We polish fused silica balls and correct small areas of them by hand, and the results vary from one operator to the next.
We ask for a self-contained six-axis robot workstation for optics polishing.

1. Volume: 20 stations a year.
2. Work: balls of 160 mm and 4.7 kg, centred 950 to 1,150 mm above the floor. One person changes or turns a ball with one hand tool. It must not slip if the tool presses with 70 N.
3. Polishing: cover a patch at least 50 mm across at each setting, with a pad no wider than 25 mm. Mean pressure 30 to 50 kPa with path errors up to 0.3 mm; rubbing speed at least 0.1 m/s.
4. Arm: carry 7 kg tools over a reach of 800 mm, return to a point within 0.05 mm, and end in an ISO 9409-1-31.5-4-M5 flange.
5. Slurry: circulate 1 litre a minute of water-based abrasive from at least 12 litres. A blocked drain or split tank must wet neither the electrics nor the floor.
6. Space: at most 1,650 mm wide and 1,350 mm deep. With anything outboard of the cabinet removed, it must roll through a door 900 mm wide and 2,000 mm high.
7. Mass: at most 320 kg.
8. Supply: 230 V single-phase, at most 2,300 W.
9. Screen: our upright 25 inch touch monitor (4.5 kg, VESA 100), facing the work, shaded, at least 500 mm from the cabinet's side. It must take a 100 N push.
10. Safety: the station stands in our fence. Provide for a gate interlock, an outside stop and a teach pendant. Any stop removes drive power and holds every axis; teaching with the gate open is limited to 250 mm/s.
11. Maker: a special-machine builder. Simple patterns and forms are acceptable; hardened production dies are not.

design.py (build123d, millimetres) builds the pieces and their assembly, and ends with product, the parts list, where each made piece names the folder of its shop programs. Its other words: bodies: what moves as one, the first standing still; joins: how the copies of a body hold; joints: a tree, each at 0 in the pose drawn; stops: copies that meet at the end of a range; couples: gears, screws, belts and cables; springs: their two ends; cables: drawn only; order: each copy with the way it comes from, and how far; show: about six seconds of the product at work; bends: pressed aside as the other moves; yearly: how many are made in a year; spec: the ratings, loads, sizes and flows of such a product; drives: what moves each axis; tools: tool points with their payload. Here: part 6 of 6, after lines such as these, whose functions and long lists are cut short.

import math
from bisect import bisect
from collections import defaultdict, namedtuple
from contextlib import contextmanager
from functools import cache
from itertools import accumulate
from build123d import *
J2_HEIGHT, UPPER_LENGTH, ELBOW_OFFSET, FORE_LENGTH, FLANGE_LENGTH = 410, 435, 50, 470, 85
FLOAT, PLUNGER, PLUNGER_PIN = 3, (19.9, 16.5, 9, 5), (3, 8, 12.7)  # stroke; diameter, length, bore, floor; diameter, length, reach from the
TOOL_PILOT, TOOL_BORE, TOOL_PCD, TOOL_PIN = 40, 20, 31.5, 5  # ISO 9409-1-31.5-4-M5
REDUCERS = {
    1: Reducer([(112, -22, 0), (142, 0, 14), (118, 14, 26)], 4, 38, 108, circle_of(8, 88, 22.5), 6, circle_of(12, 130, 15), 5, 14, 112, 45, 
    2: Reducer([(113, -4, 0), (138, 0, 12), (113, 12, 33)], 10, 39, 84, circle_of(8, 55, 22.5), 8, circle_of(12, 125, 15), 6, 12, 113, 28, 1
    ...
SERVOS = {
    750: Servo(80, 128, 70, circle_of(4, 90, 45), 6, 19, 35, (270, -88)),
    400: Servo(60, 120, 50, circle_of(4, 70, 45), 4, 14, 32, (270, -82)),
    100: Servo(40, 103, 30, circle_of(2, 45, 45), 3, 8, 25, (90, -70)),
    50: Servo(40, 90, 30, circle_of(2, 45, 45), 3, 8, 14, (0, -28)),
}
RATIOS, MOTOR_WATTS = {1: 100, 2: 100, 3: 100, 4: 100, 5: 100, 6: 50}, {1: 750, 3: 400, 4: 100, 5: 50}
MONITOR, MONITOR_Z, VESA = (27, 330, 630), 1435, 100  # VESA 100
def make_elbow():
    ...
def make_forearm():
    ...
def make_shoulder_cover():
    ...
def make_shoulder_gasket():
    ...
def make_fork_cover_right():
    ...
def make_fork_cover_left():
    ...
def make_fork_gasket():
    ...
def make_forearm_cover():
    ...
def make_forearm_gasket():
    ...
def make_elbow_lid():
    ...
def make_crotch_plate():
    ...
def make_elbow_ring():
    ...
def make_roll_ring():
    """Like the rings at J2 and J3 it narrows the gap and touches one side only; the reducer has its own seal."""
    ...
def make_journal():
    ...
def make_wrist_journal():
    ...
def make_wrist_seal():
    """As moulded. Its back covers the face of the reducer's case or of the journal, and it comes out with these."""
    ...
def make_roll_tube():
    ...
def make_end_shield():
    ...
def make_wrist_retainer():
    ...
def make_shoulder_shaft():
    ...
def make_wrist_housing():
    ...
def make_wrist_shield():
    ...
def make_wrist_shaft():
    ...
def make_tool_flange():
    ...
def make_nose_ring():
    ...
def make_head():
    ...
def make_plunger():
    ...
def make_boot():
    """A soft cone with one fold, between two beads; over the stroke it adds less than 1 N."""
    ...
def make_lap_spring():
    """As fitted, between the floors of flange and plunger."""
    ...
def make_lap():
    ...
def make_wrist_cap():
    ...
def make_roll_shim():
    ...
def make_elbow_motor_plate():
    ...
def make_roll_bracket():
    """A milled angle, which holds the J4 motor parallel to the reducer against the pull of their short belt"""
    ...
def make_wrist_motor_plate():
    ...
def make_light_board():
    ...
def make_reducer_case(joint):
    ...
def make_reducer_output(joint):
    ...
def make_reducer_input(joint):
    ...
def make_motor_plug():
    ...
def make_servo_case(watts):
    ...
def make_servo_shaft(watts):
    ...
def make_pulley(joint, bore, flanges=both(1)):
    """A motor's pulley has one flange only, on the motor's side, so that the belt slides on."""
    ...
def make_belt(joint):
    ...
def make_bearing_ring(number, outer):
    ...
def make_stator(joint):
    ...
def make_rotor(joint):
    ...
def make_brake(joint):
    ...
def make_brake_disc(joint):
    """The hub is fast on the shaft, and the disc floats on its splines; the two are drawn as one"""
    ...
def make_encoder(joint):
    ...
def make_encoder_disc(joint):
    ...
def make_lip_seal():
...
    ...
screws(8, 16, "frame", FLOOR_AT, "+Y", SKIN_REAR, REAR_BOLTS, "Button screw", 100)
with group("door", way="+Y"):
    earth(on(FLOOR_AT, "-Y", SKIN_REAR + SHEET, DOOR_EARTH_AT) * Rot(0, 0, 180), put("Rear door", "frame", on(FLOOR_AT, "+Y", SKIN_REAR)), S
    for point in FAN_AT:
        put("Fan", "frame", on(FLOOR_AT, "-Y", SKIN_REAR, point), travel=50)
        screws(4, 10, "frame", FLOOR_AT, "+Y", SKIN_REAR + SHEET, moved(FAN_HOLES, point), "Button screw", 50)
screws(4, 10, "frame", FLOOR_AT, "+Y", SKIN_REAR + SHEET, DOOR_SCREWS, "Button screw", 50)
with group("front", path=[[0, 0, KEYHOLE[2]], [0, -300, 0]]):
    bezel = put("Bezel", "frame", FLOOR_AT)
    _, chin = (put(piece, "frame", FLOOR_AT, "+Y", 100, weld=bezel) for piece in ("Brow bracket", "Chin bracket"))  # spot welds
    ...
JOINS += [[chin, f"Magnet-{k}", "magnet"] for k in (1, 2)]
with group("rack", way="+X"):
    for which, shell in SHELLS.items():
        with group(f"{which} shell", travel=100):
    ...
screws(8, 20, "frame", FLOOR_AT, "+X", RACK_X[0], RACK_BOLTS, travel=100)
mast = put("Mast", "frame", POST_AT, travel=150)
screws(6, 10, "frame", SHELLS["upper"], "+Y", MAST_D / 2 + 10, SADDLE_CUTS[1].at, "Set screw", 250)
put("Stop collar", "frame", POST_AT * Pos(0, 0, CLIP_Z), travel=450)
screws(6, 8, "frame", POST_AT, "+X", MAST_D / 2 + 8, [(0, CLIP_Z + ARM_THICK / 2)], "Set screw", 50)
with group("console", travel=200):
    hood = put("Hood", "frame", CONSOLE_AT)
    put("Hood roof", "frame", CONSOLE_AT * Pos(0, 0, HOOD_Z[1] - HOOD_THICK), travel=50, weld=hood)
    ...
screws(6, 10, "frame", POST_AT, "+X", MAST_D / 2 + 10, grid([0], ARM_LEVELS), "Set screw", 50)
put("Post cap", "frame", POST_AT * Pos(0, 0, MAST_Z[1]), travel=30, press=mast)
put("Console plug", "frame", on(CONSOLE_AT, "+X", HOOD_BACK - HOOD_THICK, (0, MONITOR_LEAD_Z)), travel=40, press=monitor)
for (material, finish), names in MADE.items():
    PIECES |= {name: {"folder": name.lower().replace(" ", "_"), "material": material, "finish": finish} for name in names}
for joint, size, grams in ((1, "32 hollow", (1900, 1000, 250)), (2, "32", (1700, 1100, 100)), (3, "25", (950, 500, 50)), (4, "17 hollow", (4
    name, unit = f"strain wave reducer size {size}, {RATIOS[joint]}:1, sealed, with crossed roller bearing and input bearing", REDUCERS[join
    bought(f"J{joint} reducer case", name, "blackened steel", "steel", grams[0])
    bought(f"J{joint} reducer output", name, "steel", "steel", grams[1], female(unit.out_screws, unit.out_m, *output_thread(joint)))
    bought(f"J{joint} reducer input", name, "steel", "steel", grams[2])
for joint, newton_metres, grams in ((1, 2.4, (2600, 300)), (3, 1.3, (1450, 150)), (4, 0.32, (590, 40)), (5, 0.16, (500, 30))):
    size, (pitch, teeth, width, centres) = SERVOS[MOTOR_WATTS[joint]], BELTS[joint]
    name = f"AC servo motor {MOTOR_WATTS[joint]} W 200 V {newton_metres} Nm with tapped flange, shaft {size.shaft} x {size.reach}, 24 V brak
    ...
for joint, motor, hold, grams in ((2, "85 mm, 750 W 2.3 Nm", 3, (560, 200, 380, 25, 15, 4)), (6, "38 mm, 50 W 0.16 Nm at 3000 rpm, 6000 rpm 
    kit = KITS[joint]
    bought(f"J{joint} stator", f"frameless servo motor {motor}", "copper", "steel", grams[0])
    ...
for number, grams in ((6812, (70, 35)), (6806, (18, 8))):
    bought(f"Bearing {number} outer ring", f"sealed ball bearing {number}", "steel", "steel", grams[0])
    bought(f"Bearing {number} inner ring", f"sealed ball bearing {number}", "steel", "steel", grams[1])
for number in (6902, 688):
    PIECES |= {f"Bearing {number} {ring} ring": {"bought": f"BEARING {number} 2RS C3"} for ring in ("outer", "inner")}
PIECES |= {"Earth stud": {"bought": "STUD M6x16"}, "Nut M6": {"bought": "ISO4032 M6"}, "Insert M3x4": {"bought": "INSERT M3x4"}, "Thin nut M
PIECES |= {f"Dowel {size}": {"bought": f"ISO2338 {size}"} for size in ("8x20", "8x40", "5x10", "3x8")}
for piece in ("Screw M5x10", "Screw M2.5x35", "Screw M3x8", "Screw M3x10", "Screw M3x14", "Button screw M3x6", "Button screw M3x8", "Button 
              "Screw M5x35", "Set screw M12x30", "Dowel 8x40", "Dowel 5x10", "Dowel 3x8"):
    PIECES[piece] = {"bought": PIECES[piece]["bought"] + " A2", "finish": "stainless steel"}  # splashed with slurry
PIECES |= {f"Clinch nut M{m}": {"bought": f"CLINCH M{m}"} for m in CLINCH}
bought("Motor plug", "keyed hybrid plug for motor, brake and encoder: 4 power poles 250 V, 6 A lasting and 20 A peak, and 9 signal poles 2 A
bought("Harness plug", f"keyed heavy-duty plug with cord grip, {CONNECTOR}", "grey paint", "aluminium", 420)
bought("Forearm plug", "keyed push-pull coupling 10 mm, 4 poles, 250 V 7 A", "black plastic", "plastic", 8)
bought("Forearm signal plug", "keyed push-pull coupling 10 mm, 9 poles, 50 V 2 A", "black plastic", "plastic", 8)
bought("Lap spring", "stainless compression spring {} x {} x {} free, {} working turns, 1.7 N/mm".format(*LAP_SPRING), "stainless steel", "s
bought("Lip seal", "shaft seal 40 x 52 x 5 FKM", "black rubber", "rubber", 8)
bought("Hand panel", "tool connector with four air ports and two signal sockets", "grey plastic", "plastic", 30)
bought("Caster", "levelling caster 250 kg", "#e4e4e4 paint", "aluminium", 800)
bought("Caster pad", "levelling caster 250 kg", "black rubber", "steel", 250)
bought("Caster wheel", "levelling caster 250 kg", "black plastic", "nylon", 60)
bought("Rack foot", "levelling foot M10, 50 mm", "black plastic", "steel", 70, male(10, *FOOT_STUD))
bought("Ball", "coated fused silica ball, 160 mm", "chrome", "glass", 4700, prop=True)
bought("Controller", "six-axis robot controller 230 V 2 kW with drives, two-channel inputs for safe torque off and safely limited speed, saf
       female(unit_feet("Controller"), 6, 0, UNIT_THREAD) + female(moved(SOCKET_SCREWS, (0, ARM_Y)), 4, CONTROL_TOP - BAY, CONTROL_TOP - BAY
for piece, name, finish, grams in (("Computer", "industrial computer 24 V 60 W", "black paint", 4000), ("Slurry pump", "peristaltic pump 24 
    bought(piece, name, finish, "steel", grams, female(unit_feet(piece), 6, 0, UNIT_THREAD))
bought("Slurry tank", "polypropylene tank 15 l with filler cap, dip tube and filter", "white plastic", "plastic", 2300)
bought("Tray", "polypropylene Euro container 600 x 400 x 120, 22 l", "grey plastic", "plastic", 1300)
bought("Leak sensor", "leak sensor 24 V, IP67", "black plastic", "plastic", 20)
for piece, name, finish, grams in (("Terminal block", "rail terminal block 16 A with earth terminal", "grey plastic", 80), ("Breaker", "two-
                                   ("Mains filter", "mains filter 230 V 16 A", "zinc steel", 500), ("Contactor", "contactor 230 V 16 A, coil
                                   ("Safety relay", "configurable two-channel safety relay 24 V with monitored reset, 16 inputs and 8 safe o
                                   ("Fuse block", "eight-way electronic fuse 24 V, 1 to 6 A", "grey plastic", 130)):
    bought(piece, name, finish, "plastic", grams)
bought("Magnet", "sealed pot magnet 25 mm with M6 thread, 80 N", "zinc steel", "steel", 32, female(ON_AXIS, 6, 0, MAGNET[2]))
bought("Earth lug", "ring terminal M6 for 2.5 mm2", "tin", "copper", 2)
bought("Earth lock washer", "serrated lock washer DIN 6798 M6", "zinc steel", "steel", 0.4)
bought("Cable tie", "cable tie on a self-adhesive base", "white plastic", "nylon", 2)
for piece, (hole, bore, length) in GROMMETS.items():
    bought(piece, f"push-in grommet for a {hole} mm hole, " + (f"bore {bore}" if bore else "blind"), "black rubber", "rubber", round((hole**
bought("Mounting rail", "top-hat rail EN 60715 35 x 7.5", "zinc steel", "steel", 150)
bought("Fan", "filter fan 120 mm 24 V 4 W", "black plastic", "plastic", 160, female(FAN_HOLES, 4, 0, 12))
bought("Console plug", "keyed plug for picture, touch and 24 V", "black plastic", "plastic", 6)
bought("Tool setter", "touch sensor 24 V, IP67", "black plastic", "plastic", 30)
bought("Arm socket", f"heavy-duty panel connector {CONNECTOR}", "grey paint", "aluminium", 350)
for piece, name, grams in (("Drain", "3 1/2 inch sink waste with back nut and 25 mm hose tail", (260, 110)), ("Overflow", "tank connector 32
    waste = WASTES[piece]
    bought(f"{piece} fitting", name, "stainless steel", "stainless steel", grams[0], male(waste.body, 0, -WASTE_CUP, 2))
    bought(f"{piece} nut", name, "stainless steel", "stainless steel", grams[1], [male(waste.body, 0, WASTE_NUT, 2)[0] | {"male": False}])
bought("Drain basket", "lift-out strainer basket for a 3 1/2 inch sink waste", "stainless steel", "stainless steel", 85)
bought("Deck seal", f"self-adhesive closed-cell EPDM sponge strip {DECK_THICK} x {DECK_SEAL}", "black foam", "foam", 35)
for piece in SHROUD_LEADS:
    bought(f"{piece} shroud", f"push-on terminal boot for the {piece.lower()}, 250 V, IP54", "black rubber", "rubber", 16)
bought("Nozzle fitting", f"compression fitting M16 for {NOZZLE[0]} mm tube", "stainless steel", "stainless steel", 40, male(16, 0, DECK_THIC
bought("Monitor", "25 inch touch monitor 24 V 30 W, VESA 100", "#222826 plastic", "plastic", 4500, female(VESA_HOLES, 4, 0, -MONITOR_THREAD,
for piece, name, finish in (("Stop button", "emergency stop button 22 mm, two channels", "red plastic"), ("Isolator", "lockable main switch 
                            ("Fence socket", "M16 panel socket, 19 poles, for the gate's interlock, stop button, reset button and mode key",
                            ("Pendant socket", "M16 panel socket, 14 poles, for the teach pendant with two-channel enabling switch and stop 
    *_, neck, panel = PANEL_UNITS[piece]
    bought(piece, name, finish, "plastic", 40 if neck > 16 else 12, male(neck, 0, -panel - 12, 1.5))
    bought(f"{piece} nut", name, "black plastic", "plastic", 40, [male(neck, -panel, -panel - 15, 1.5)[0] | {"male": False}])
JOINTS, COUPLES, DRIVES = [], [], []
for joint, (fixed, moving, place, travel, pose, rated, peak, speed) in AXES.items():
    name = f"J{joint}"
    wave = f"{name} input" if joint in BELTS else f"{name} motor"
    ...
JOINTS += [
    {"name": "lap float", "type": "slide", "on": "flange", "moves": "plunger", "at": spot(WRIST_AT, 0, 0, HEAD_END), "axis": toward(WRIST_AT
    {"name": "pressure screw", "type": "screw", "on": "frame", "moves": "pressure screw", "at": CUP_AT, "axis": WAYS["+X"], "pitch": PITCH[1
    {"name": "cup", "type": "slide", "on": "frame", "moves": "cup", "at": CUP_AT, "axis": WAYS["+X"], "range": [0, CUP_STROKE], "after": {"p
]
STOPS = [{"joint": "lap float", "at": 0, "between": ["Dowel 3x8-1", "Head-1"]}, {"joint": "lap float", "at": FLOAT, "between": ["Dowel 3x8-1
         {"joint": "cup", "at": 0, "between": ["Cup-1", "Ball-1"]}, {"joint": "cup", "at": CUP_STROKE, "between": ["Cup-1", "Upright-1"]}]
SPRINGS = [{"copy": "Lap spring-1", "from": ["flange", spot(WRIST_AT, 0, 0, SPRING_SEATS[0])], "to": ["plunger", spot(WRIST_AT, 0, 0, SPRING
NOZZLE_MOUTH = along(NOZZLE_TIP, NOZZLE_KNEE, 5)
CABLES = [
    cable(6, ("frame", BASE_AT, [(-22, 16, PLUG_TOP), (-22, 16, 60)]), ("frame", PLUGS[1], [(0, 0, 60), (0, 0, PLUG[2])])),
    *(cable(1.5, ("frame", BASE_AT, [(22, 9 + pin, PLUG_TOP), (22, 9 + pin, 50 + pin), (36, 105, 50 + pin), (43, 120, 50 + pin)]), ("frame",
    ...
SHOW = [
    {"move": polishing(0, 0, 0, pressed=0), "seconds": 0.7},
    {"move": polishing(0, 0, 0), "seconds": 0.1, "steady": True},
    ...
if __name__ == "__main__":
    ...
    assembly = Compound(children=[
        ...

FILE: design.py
        *[place * make_reducer_input(2) for place in PLACES["J2 reducer input"]],  # J2 reducer input
        *[place * make_shoulder_shaft() for place in PLACES["Shoulder shaft"]],  # Shoulder shaft
        *[place * make_rotor(2) for place in PLACES["J2 rotor"]],  # J2 rotor
        *[place * make_end_shield() for place in PLACES["End shield"]],  # End shield
        *[place * make_bearing_ring(6902, True) for place in PLACES["Bearing 6902 outer ring"]],  # Bearing 6902 outer ring
        *[place * make_bearing_ring(6902, False) for place in PLACES["Bearing 6902 inner ring"]],  # Bearing 6902 inner ring
        *[place * make_grommet("J2 grommet") for place in PLACES["J2 grommet"]],  # J2 grommet
        *[place * make_brake(2) for place in PLACES["J2 brake"]],  # J2 brake
        *[place * make_brake_disc(2) for place in PLACES["J2 brake disc"]],  # J2 brake disc
        *[place * make_encoder(2) for place in PLACES["J2 encoder"]],  # J2 encoder
        *[place * make_encoder_disc(2) for place in PLACES["J2 encoder disc"]],  # J2 encoder disc
        *[place * make_bearing_ring(6812, True) for place in PLACES["Bearing 6812 outer ring"]],  # Bearing 6812 outer ring
        *[place * make_bearing_ring(6812, False) for place in PLACES["Bearing 6812 inner ring"]],  # Bearing 6812 inner ring
        *[place * make_journal() for place in PLACES["Journal"]],  # Journal
        *[place * make_elbow() for place in PLACES["Elbow"]],  # Elbow
        *[place * make_elbow_ring() for place in PLACES["Elbow ring"]],  # Elbow ring
        *[place * make_reducer_case(3) for place in PLACES["J3 reducer case"]],  # J3 reducer case
        *[place * make_reducer_output(3) for place in PLACES["J3 reducer output"]],  # J3 reducer output
        *[place * make_reducer_input(3) for place in PLACES["J3 reducer input"]],  # J3 reducer input
        *[place * make_pulley(3, REDUCERS[3].shaft) for place in PLACES["J3 reducer pulley"]],  # J3 reducer pulley
        *[place * make_elbow_motor_plate() for place in PLACES["Elbow motor plate"]],  # Elbow motor plate
        *[place * make_servo_case(MOTOR_WATTS[3]) for place in PLACES["J3 motor case"]],  # J3 motor case
        *[place * make_servo_shaft(MOTOR_WATTS[3]) for place in PLACES["J3 motor shaft"]],  # J3 motor shaft
        *[place * make_pulley(3, SERVOS[MOTOR_WATTS[3]].shaft, (-1,)) for place in PLACES["J3 motor pulley"]],  # J3 motor pulley
        *[place * make_belt(3) for place in PLACES["J3 belt"]],  # J3 belt
        *[place * make_roll_shim() for place in PLACES["Roll shim"]],  # Roll shim
        *[place * make_roll_bracket() for place in PLACES["Roll bracket"]],  # Roll bracket
        *[place * make_servo_case(MOTOR_WATTS[4]) for place in PLACES["J4 motor case"]],  # J4 motor case
        *[place * make_servo_shaft(MOTOR_WATTS[4]) for place in PLACES["J4 motor shaft"]],  # J4 motor shaft
        *[place * make_pulley(4, SERVOS[MOTOR_WATTS[4]].shaft, (-1,)) for place in PLACES["J4 motor pulley"]],  # J4 motor pulley
        *[place * make_forearm_plug() for place in PLACES["Forearm plug"]],  # Forearm plug
        *[place * make_forearm_plug() for place in PLACES["Forearm signal plug"]],  # Forearm signal plug
        *[place * make_reducer_case(4) for place in PLACES["J4 reducer case"]],  # J4 reducer case
        *[place * make_reducer_output(4) for place in PLACES["J4 reducer output"]],  # J4 reducer output
        *[place * make_reducer_input(4) for place in PLACES["J4 reducer input"]],  # J4 reducer input
        *[place * make_pulley(4, REDUCERS[4].shaft) for place in PLACES["J4 reducer pulley"]],  # J4 reducer pulley
        *[place * make_belt(4) for place in PLACES["J4 belt"]],  # J4 belt
        *[place * make_grommet("Belt plug") for place in PLACES["Belt plug"]],  # Belt plug
        *[place * make_roll_ring() for place in PLACES["Roll ring"]],  # Roll ring
        *[place * make_roll_tube() for place in PLACES["Roll tube"]],  # Roll tube
        *[place * make_forearm() for place in PLACES["Forearm"]],  # Forearm
        *[place * make_crotch_plate() for place in PLACES["Crotch plate"]],  # Crotch plate
        *[place * make_hand_panel() for place in PLACES["Hand panel"]],  # Hand panel
        *[place * make_wrist_housing() for place in PLACES["Wrist housing"]],  # Wrist housing
        *[place * make_reducer_case(5) for place in PLACES["J5 reducer case"]],  # J5 reducer case
        *[place * make_reducer_output(5) for place in PLACES["J5 reducer output"]],  # J5 reducer output
        *[place * make_reducer_input(5) for place in PLACES["J5 reducer input"]],  # J5 reducer input
        *[place * make_pulley(5, REDUCERS[5].shaft) for place in PLACES["J5 reducer pulley"]],  # J5 reducer pulley
        *[place * make_bearing_ring(6806, True) for place in PLACES["Bearing 6806 outer ring"]],  # Bearing 6806 outer ring
        *[place * make_bearing_ring(6806, False) for place in PLACES["Bearing 6806 inner ring"]],  # Bearing 6806 inner ring
        *[place * make_wrist_journal() for place in PLACES["Wrist journal"]],  # Wrist journal
        *[place * make_wrist_motor_plate() for place in PLACES["Wrist motor plate"]],  # Wrist motor plate
        *[place * make_servo_case(MOTOR_WATTS[5]) for place in PLACES["J5 motor case"]],  # J5 motor case
        *[place * make_servo_shaft(MOTOR_WATTS[5]) for place in PLACES["J5 motor shaft"]],  # J5 motor shaft
        *[place * make_pulley(5, SERVOS[MOTOR_WATTS[5]].shaft, (-1,)) for place in PLACES["J5 motor pulley"]],  # J5 motor pulley
        *[place * make_belt(5) for place in PLACES["J5 belt"]],  # J5 belt
        *[place * make_stator(6) for place in PLACES["J6 stator"]],  # J6 stator
        *[place * make_reducer_case(6) for place in PLACES["J6 reducer case"]],  # J6 reducer case
        *[place * make_reducer_output(6) for place in PLACES["J6 reducer output"]],  # J6 reducer output
        *[place * make_reducer_input(6) for place in PLACES["J6 reducer input"]],  # J6 reducer input
        *[place * make_wrist_shaft() for place in PLACES["Wrist shaft"]],  # Wrist shaft
        *[place * make_rotor(6) for place in PLACES["J6 rotor"]],  # J6 rotor
        *[place * make_wrist_shield() for place in PLACES["Wrist shield"]],  # Wrist shield
        *[place * make_wrist_retainer() for place in PLACES["Wrist retainer"]],  # Wrist retainer
        *[place * make_bearing_ring(688, True) for place in PLACES["Bearing 688 outer ring"]],  # Bearing 688 outer ring
        *[place * make_bearing_ring(688, False) for place in PLACES["Bearing 688 inner ring"]],  # Bearing 688 inner ring
        *[place * make_grommet("J6 grommet") for place in PLACES["J6 grommet"]],  # J6 grommet
        *[place * make_brake(6) for place in PLACES["J6 brake"]],  # J6 brake
        *[place * make_brake_disc(6) for place in PLACES["J6 brake disc"]],  # J6 brake disc
        *[place * make_encoder(6) for place in PLACES["J6 encoder"]],  # J6 encoder
        *[place * make_encoder_disc(6) for place in PLACES["J6 encoder disc"]],  # J6 encoder disc
        *[place * make_wrist_cap() for place in PLACES["Wrist cap"]],  # Wrist cap
        *[place * make_tool_flange() for place in PLACES["Tool flange"]],  # Tool flange
        *[place * make_nose_ring() for place in PLACES["Nose ring"]],  # Nose ring
        *[place * make_lip_seal() for place in PLACES["Lip seal"]],  # Lip seal
        *[place * make_dowel(5, 10) for place in PLACES["Dowel 5x10"]],  # Dowel 5x10
        *[place * make_head() for place in PLACES["Head"]],  # Head
        *[place * make_plunger() for place in PLACES["Plunger"]],  # Plunger

        *[place * make_lap_spring() for place in PLACES["Lap spring"]],  # Lap spring
        *[place * make_dowel(*PLUNGER_PIN[:2]) for place in PLACES["Dowel 3x8"]],  # Dowel 3x8
        *[place * make_boot() for place in PLACES["Boot"]],  # Boot
        *[place * make_wrist_seal() for place in PLACES["Wrist seal"]],  # Wrist seal
        *[place * make_grommet("Mastering plug") for place in PLACES["Mastering plug"]],  # Mastering plug
        *[place * make_lap() for place in PLACES["Lap"]],  # Lap
        *[place * make_shoulder_gasket() for place in PLACES["Shoulder gasket"]],  # Shoulder gasket
        *[place * make_shoulder_cover() for place in PLACES["Shoulder cover"]],  # Shoulder cover
        *[place * make_fork_gasket() for place in PLACES["Fork gasket"]],  # Fork gasket
        *[place * make_fork_cover_right() for place in PLACES["Fork cover right"]],  # Fork cover right
        *[place * make_fork_cover_left() for place in PLACES["Fork cover left"]],  # Fork cover left
        *[place * make_forearm_gasket() for place in PLACES["Forearm gasket"]],  # Forearm gasket
        *[place * make_forearm_cover() for place in PLACES["Forearm cover"]],  # Forearm cover
        *[place * make_elbow_lid() for place in PLACES["Elbow lid"]],  # Elbow lid
        *[place * make_kerb() for place in PLACES["Kerb"]],  # Kerb
        *[place * make_guard() for place in PLACES["Guard"]],  # Guard
        *[place * make_magnet() for place in PLACES["Magnet"]],  # Magnet
        *[place * make_hanger() for place in PLACES["Hanger"]],  # Hanger
        *[place * make_left_side() for place in PLACES["Left side"]],  # Left side
        *[place * make_skin_boss() for place in PLACES["Skin boss"]],  # Skin boss
        *[place * make_vent_filter() for place in PLACES["Vent filter"]],  # Vent filter
        *[place * make_right_side() for place in PLACES["Right side"]],  # Right side
        *[place * make_rack_boss() for place in PLACES["Rack boss"]],  # Rack boss
        *[place * make_panel_unit("Stop button") for place in PLACES["Stop button"]],  # Stop button
        *[place * make_panel_nut("Stop button") for place in PLACES["Stop button nut"]],  # Stop button nut
        *[place * make_rear_panel() for place in PLACES["Rear panel"]],  # Rear panel
        *[place * make_panel_unit("Isolator") for place in PLACES["Isolator"]],  # Isolator
        *[place * make_panel_nut("Isolator") for place in PLACES["Isolator nut"]],  # Isolator nut
        *[place * make_panel_unit("Mains inlet") for place in PLACES["Mains inlet"]],  # Mains inlet
        *[place * make_panel_nut("Mains inlet") for place in PLACES["Mains inlet nut"]],  # Mains inlet nut
        *[place * make_panel_unit("Fence socket") for place in PLACES["Fence socket"]],  # Fence socket
        *[place * make_panel_nut("Fence socket") for place in PLACES["Fence socket nut"]],  # Fence socket nut
        *[place * make_panel_unit("Pendant socket") for place in PLACES["Pendant socket"]],  # Pendant socket
        *[place * make_panel_nut("Pendant socket") for place in PLACES["Pendant socket nut"]],  # Pendant socket nut
        *[place * make_rear_door() for place in PLACES["Rear door"]],  # Rear door
        *[place * make_fan() for place in PLACES["Fan"]],  # Fan
        *[place * make_bezel() for place in PLACES["Bezel"]],  # Bezel
        *[place * make_brow_bracket() for place in PLACES["Brow bracket"]],  # Brow bracket
        *[place * make_chin_bracket() for place in PLACES["Chin bracket"]],  # Chin bracket
        *[place * make_front_panel() for place in PLACES["Front panel"]],  # Front panel
        *[place * make_light_strip() for place in PLACES["Light strip"]],  # Light strip
        *[place * make_light_spacer() for place in PLACES["Light spacer"]],  # Light spacer
        *[place * make_light_board() for place in PLACES["Light board"]],  # Light board
        *[place * make_lower_end_plate() for place in PLACES["Lower end plate"]],  # Lower end plate
        *[place * make_rib() for place in PLACES["Rib"]],  # Rib
        *[place * make_end_bar() for place in PLACES["End bar"]],  # End bar
        *[place * make_rack_rim() for place in PLACES["Rack rim"]],  # Rack rim
        *[place * make_foot_bar() for place in PLACES["Foot bar"]],  # Foot bar
        *[place * make_guide_rod() for place in PLACES["Guide rod"]],  # Guide rod
        *[place * make_rack_foot() for place in PLACES["Rack foot"]],  # Rack foot
        *[place * make_upper_end_plate() for place in PLACES["Upper end plate"]],  # Upper end plate
        *[place * make_mast_rib() for place in PLACES["Mast rib"]],  # Mast rib
        *[place * make_saddle() for place in PLACES["Saddle"]],  # Saddle
        *[place * make_grommet("Rack grommet") for place in PLACES["Rack grommet"]],  # Rack grommet
        *[place * make_rack_rod() for place in PLACES["Rack rod"]],  # Rack rod
        *[place * make_mast() for place in PLACES["Mast"]],  # Mast
        *[place * make_stop_collar() for place in PLACES["Stop collar"]],  # Stop collar
        *[place * make_hood() for place in PLACES["Hood"]],  # Hood
        *[place * make_hood_roof() for place in PLACES["Hood roof"]],  # Hood roof
        *[place * make_monitor() for place in PLACES["Monitor"]],  # Monitor
        *[place * make_monitor_arm() for place in PLACES["Monitor arm"]],  # Monitor arm
        *[place * make_grommet("Post cap") for place in PLACES["Post cap"]],  # Post cap
        *[place * make_motor_plug() for place in PLACES["Console plug"]],  # Console plug
        *[place * make_screw("Screw", 6, 12) for place in PLACES["Screw M6x12"]],  # Screw M6x12
        *[place * make_clinch_nut(6) for place in PLACES["Clinch nut M6"]],  # Clinch nut M6
        *[place * make_clinch_nut(4) for place in PLACES["Clinch nut M4"]],  # Clinch nut M4
        *[place * make_nut(6, 10, 5.2) for place in PLACES["Nut M6"]],  # Nut M6
        *[place * make_screw("Button screw", 4, 8) for place in PLACES["Button screw M4x8"]],  # Button screw M4x8
        *[place * make_screw("Screw", 4, 12) for place in PLACES["Screw M4x12"]],  # Screw M4x12
        *[place * make_screw("Screw", 8, 25) for place in PLACES["Screw M8x25"]],  # Screw M8x25
        *[place * make_screw("Set screw", 12, 30) for place in PLACES["Set screw M12x30"]],  # Set screw M12x30
        *[place * make_screw("Button screw", 4, 20) for place in PLACES["Button screw M4x20"]],  # Button screw M4x20
        *[place * make_screw("Button screw", 3, 6) for place in PLACES["Button screw M3x6"]],  # Button screw M3x6
        *[place * make_screw("Button screw", 3, 20) for place in PLACES["Button screw M3x20"]],  # Button screw M3x20
        *[place * make_screw("Screw", 10, 30) for place in PLACES["Screw M10x30"]],  # Screw M10x30
        *[place * make_screw("Set screw", 5, 6) for place in PLACES["Set screw M5x6"]],  # Set screw M5x6
        *[place * make_screw("Screw", 5, 25) for place in PLACES["Screw M5x25"]],  # Screw M5x25
        *[place * make_screw("Tapping screw", 2.9, 9.5) for place in PLACES["Tapping screw 2.9x9.5"]],  # Tapping screw 2.9x9.5

        *[place * make_screw("Screw", 4, 20) for place in PLACES["Screw M4x20"]],  # Screw M4x20
        *[place * make_screw("Screw", 6, 20) for place in PLACES["Screw M6x20"]],  # Screw M6x20
        *[place * make_screw("Screw", 5, 40) for place in PLACES["Screw M5x40"]],  # Screw M5x40
        *[place * make_screw("Screw", 5, 35) for place in PLACES["Screw M5x35"]],  # Screw M5x35
        *[place * make_screw("Screw", 2, 6) for place in PLACES["Screw M2x6"]],  # Screw M2x6
        *[place * make_screw("Button screw", 4, 6) for place in PLACES["Button screw M4x6"]],  # Button screw M4x6
        *[place * make_screw("Screw", 4, 14) for place in PLACES["Screw M4x14"]],  # Screw M4x14
        *[place * make_screw("Screw", 4, 25) for place in PLACES["Screw M4x25"]],  # Screw M4x25
        *[place * make_screw("Screw", 2.5, 10) for place in PLACES["Screw M2.5x10"]],  # Screw M2.5x10
        *[place * make_screw("Screw", 5, 16) for place in PLACES["Screw M5x16"]],  # Screw M5x16
        *[place * make_screw("Screw", 8, 20) for place in PLACES["Screw M8x20"]],  # Screw M8x20
        *[place * make_screw("Set screw", 4, 8) for place in PLACES["Set screw M4x8"]],  # Set screw M4x8
        *[place * make_screw("Screw", 5, 20) for place in PLACES["Screw M5x20"]],  # Screw M5x20
        *[place * make_screw("Screw", 4, 10) for place in PLACES["Screw M4x10"]],  # Screw M4x10
        *[place * make_screw("Screw", 5, 12) for place in PLACES["Screw M5x12"]],  # Screw M5x12
        *[place * make_screw("Screw", 3, 8) for place in PLACES["Screw M3x8"]],  # Screw M3x8
        *[place * make_screw("Set screw", 3, 3) for place in PLACES["Set screw M3x3"]],  # Set screw M3x3
        *[place * make_screw("Button screw", 4, 10) for place in PLACES["Button screw M4x10"]],  # Button screw M4x10
        *[place * make_screw("Screw", 3, 20) for place in PLACES["Screw M3x20"]],  # Screw M3x20
        *[place * make_screw("Screw", 4, 16) for place in PLACES["Screw M4x16"]],  # Screw M4x16
        *[place * make_screw("Button screw", 3, 8) for place in PLACES["Button screw M3x8"]],  # Button screw M3x8
        *[place * make_screw("Set screw", 3, 5) for place in PLACES["Set screw M3x5"]],  # Set screw M3x5
        *[place * make_screw("Button screw", 3, 10) for place in PLACES["Button screw M3x10"]],  # Button screw M3x10
        *[place * make_screw("Screw", 3, 25) for place in PLACES["Screw M3x25"]],  # Screw M3x25
        *[place * make_screw("Screw", 3, 10) for place in PLACES["Screw M3x10"]],  # Screw M3x10
        *[place * make_screw("Screw", 2.5, 22) for place in PLACES["Screw M2.5x22"]],  # Screw M2.5x22
        *[place * make_screw("Screw", 2, 10) for place in PLACES["Screw M2x10"]],  # Screw M2x10
        *[place * make_screw("Screw", 3, 14) for place in PLACES["Screw M3x14"]],  # Screw M3x14
        *[place * make_screw("Screw", 3, 12) for place in PLACES["Screw M3x12"]],  # Screw M3x12
        *[place * make_screw("Screw", 2.5, 35) for place in PLACES["Screw M2.5x35"]],  # Screw M2.5x35
        *[place * make_screw("Screw", 5, 10) for place in PLACES["Screw M5x10"]],  # Screw M5x10
        *[place * make_screw("Screw", 6, 10) for place in PLACES["Screw M6x10"]],  # Screw M6x10
        *[place * make_screw("Screw", 6, 16) for place in PLACES["Screw M6x16"]],  # Screw M6x16
        *[place * make_screw("Button screw", 8, 16) for place in PLACES["Button screw M8x16"]],  # Button screw M8x16
        *[place * make_screw("Tapping screw", 3, 8) for place in PLACES["Tapping screw 3x8"]],  # Tapping screw 3x8
        *[place * make_nut(10, 16, 5) for place in PLACES["Thin nut M10"]],  # Thin nut M10
        *[place * make_screw("Screw", 6, 30) for place in PLACES["Screw M6x30"]],  # Screw M6x30
        *[place * make_screw("Set screw", 6, 10) for place in PLACES["Set screw M6x10"]],  # Set screw M6x10
        *[place * make_screw("Set screw", 6, 8) for place in PLACES["Set screw M6x8"]],  # Set screw M6x8
    ])

product = {
    "name": "Six-axis optics polishing workstation",
    "yearly": 20,
    "pieces": PIECES,
    "bodies": BODIES,
    "joins": JOINS,
    "joints": JOINTS,
    "stops": STOPS,
    "springs": SPRINGS,
    "bends": [["Boot-1", "Plunger-1"], ["Boot-1", "Lap-1"]],
    "couples": COUPLES,
    "drives": DRIVES,
    "tools": [{"on": "Tool flange-1", "at": spot(WRIST_AT, 0, 0, FLANGE_LENGTH), "payload_kg": 7}],
    "cables": CABLES,
    "order": STEPS[0],
    "show": SHOW,
    "spec": {
        "grams": 287000,
        "volts": 230,
        "watts": 2300,
        "mates": [["Tool flange-1", f"PCD {TOOL_PCD}"], ["Monitor-1", f"VESA {VESA}"]],
        "flows": [{"of": "water", "bar": 1, "in": spot(NOZZLE_PLACE, 0, 0, 2 - NOZZLE_STEM), "out": spot(NOZZLE_PLACE, NOZZLE_MOUTH[0], 0, NOZZLE_MOUTH[1]), "bore": 4}],
        "loads": [{"on": "Ball-1", "newtons": 70}],  # the lap's greatest pressure, with its plunger driven home
    },
}
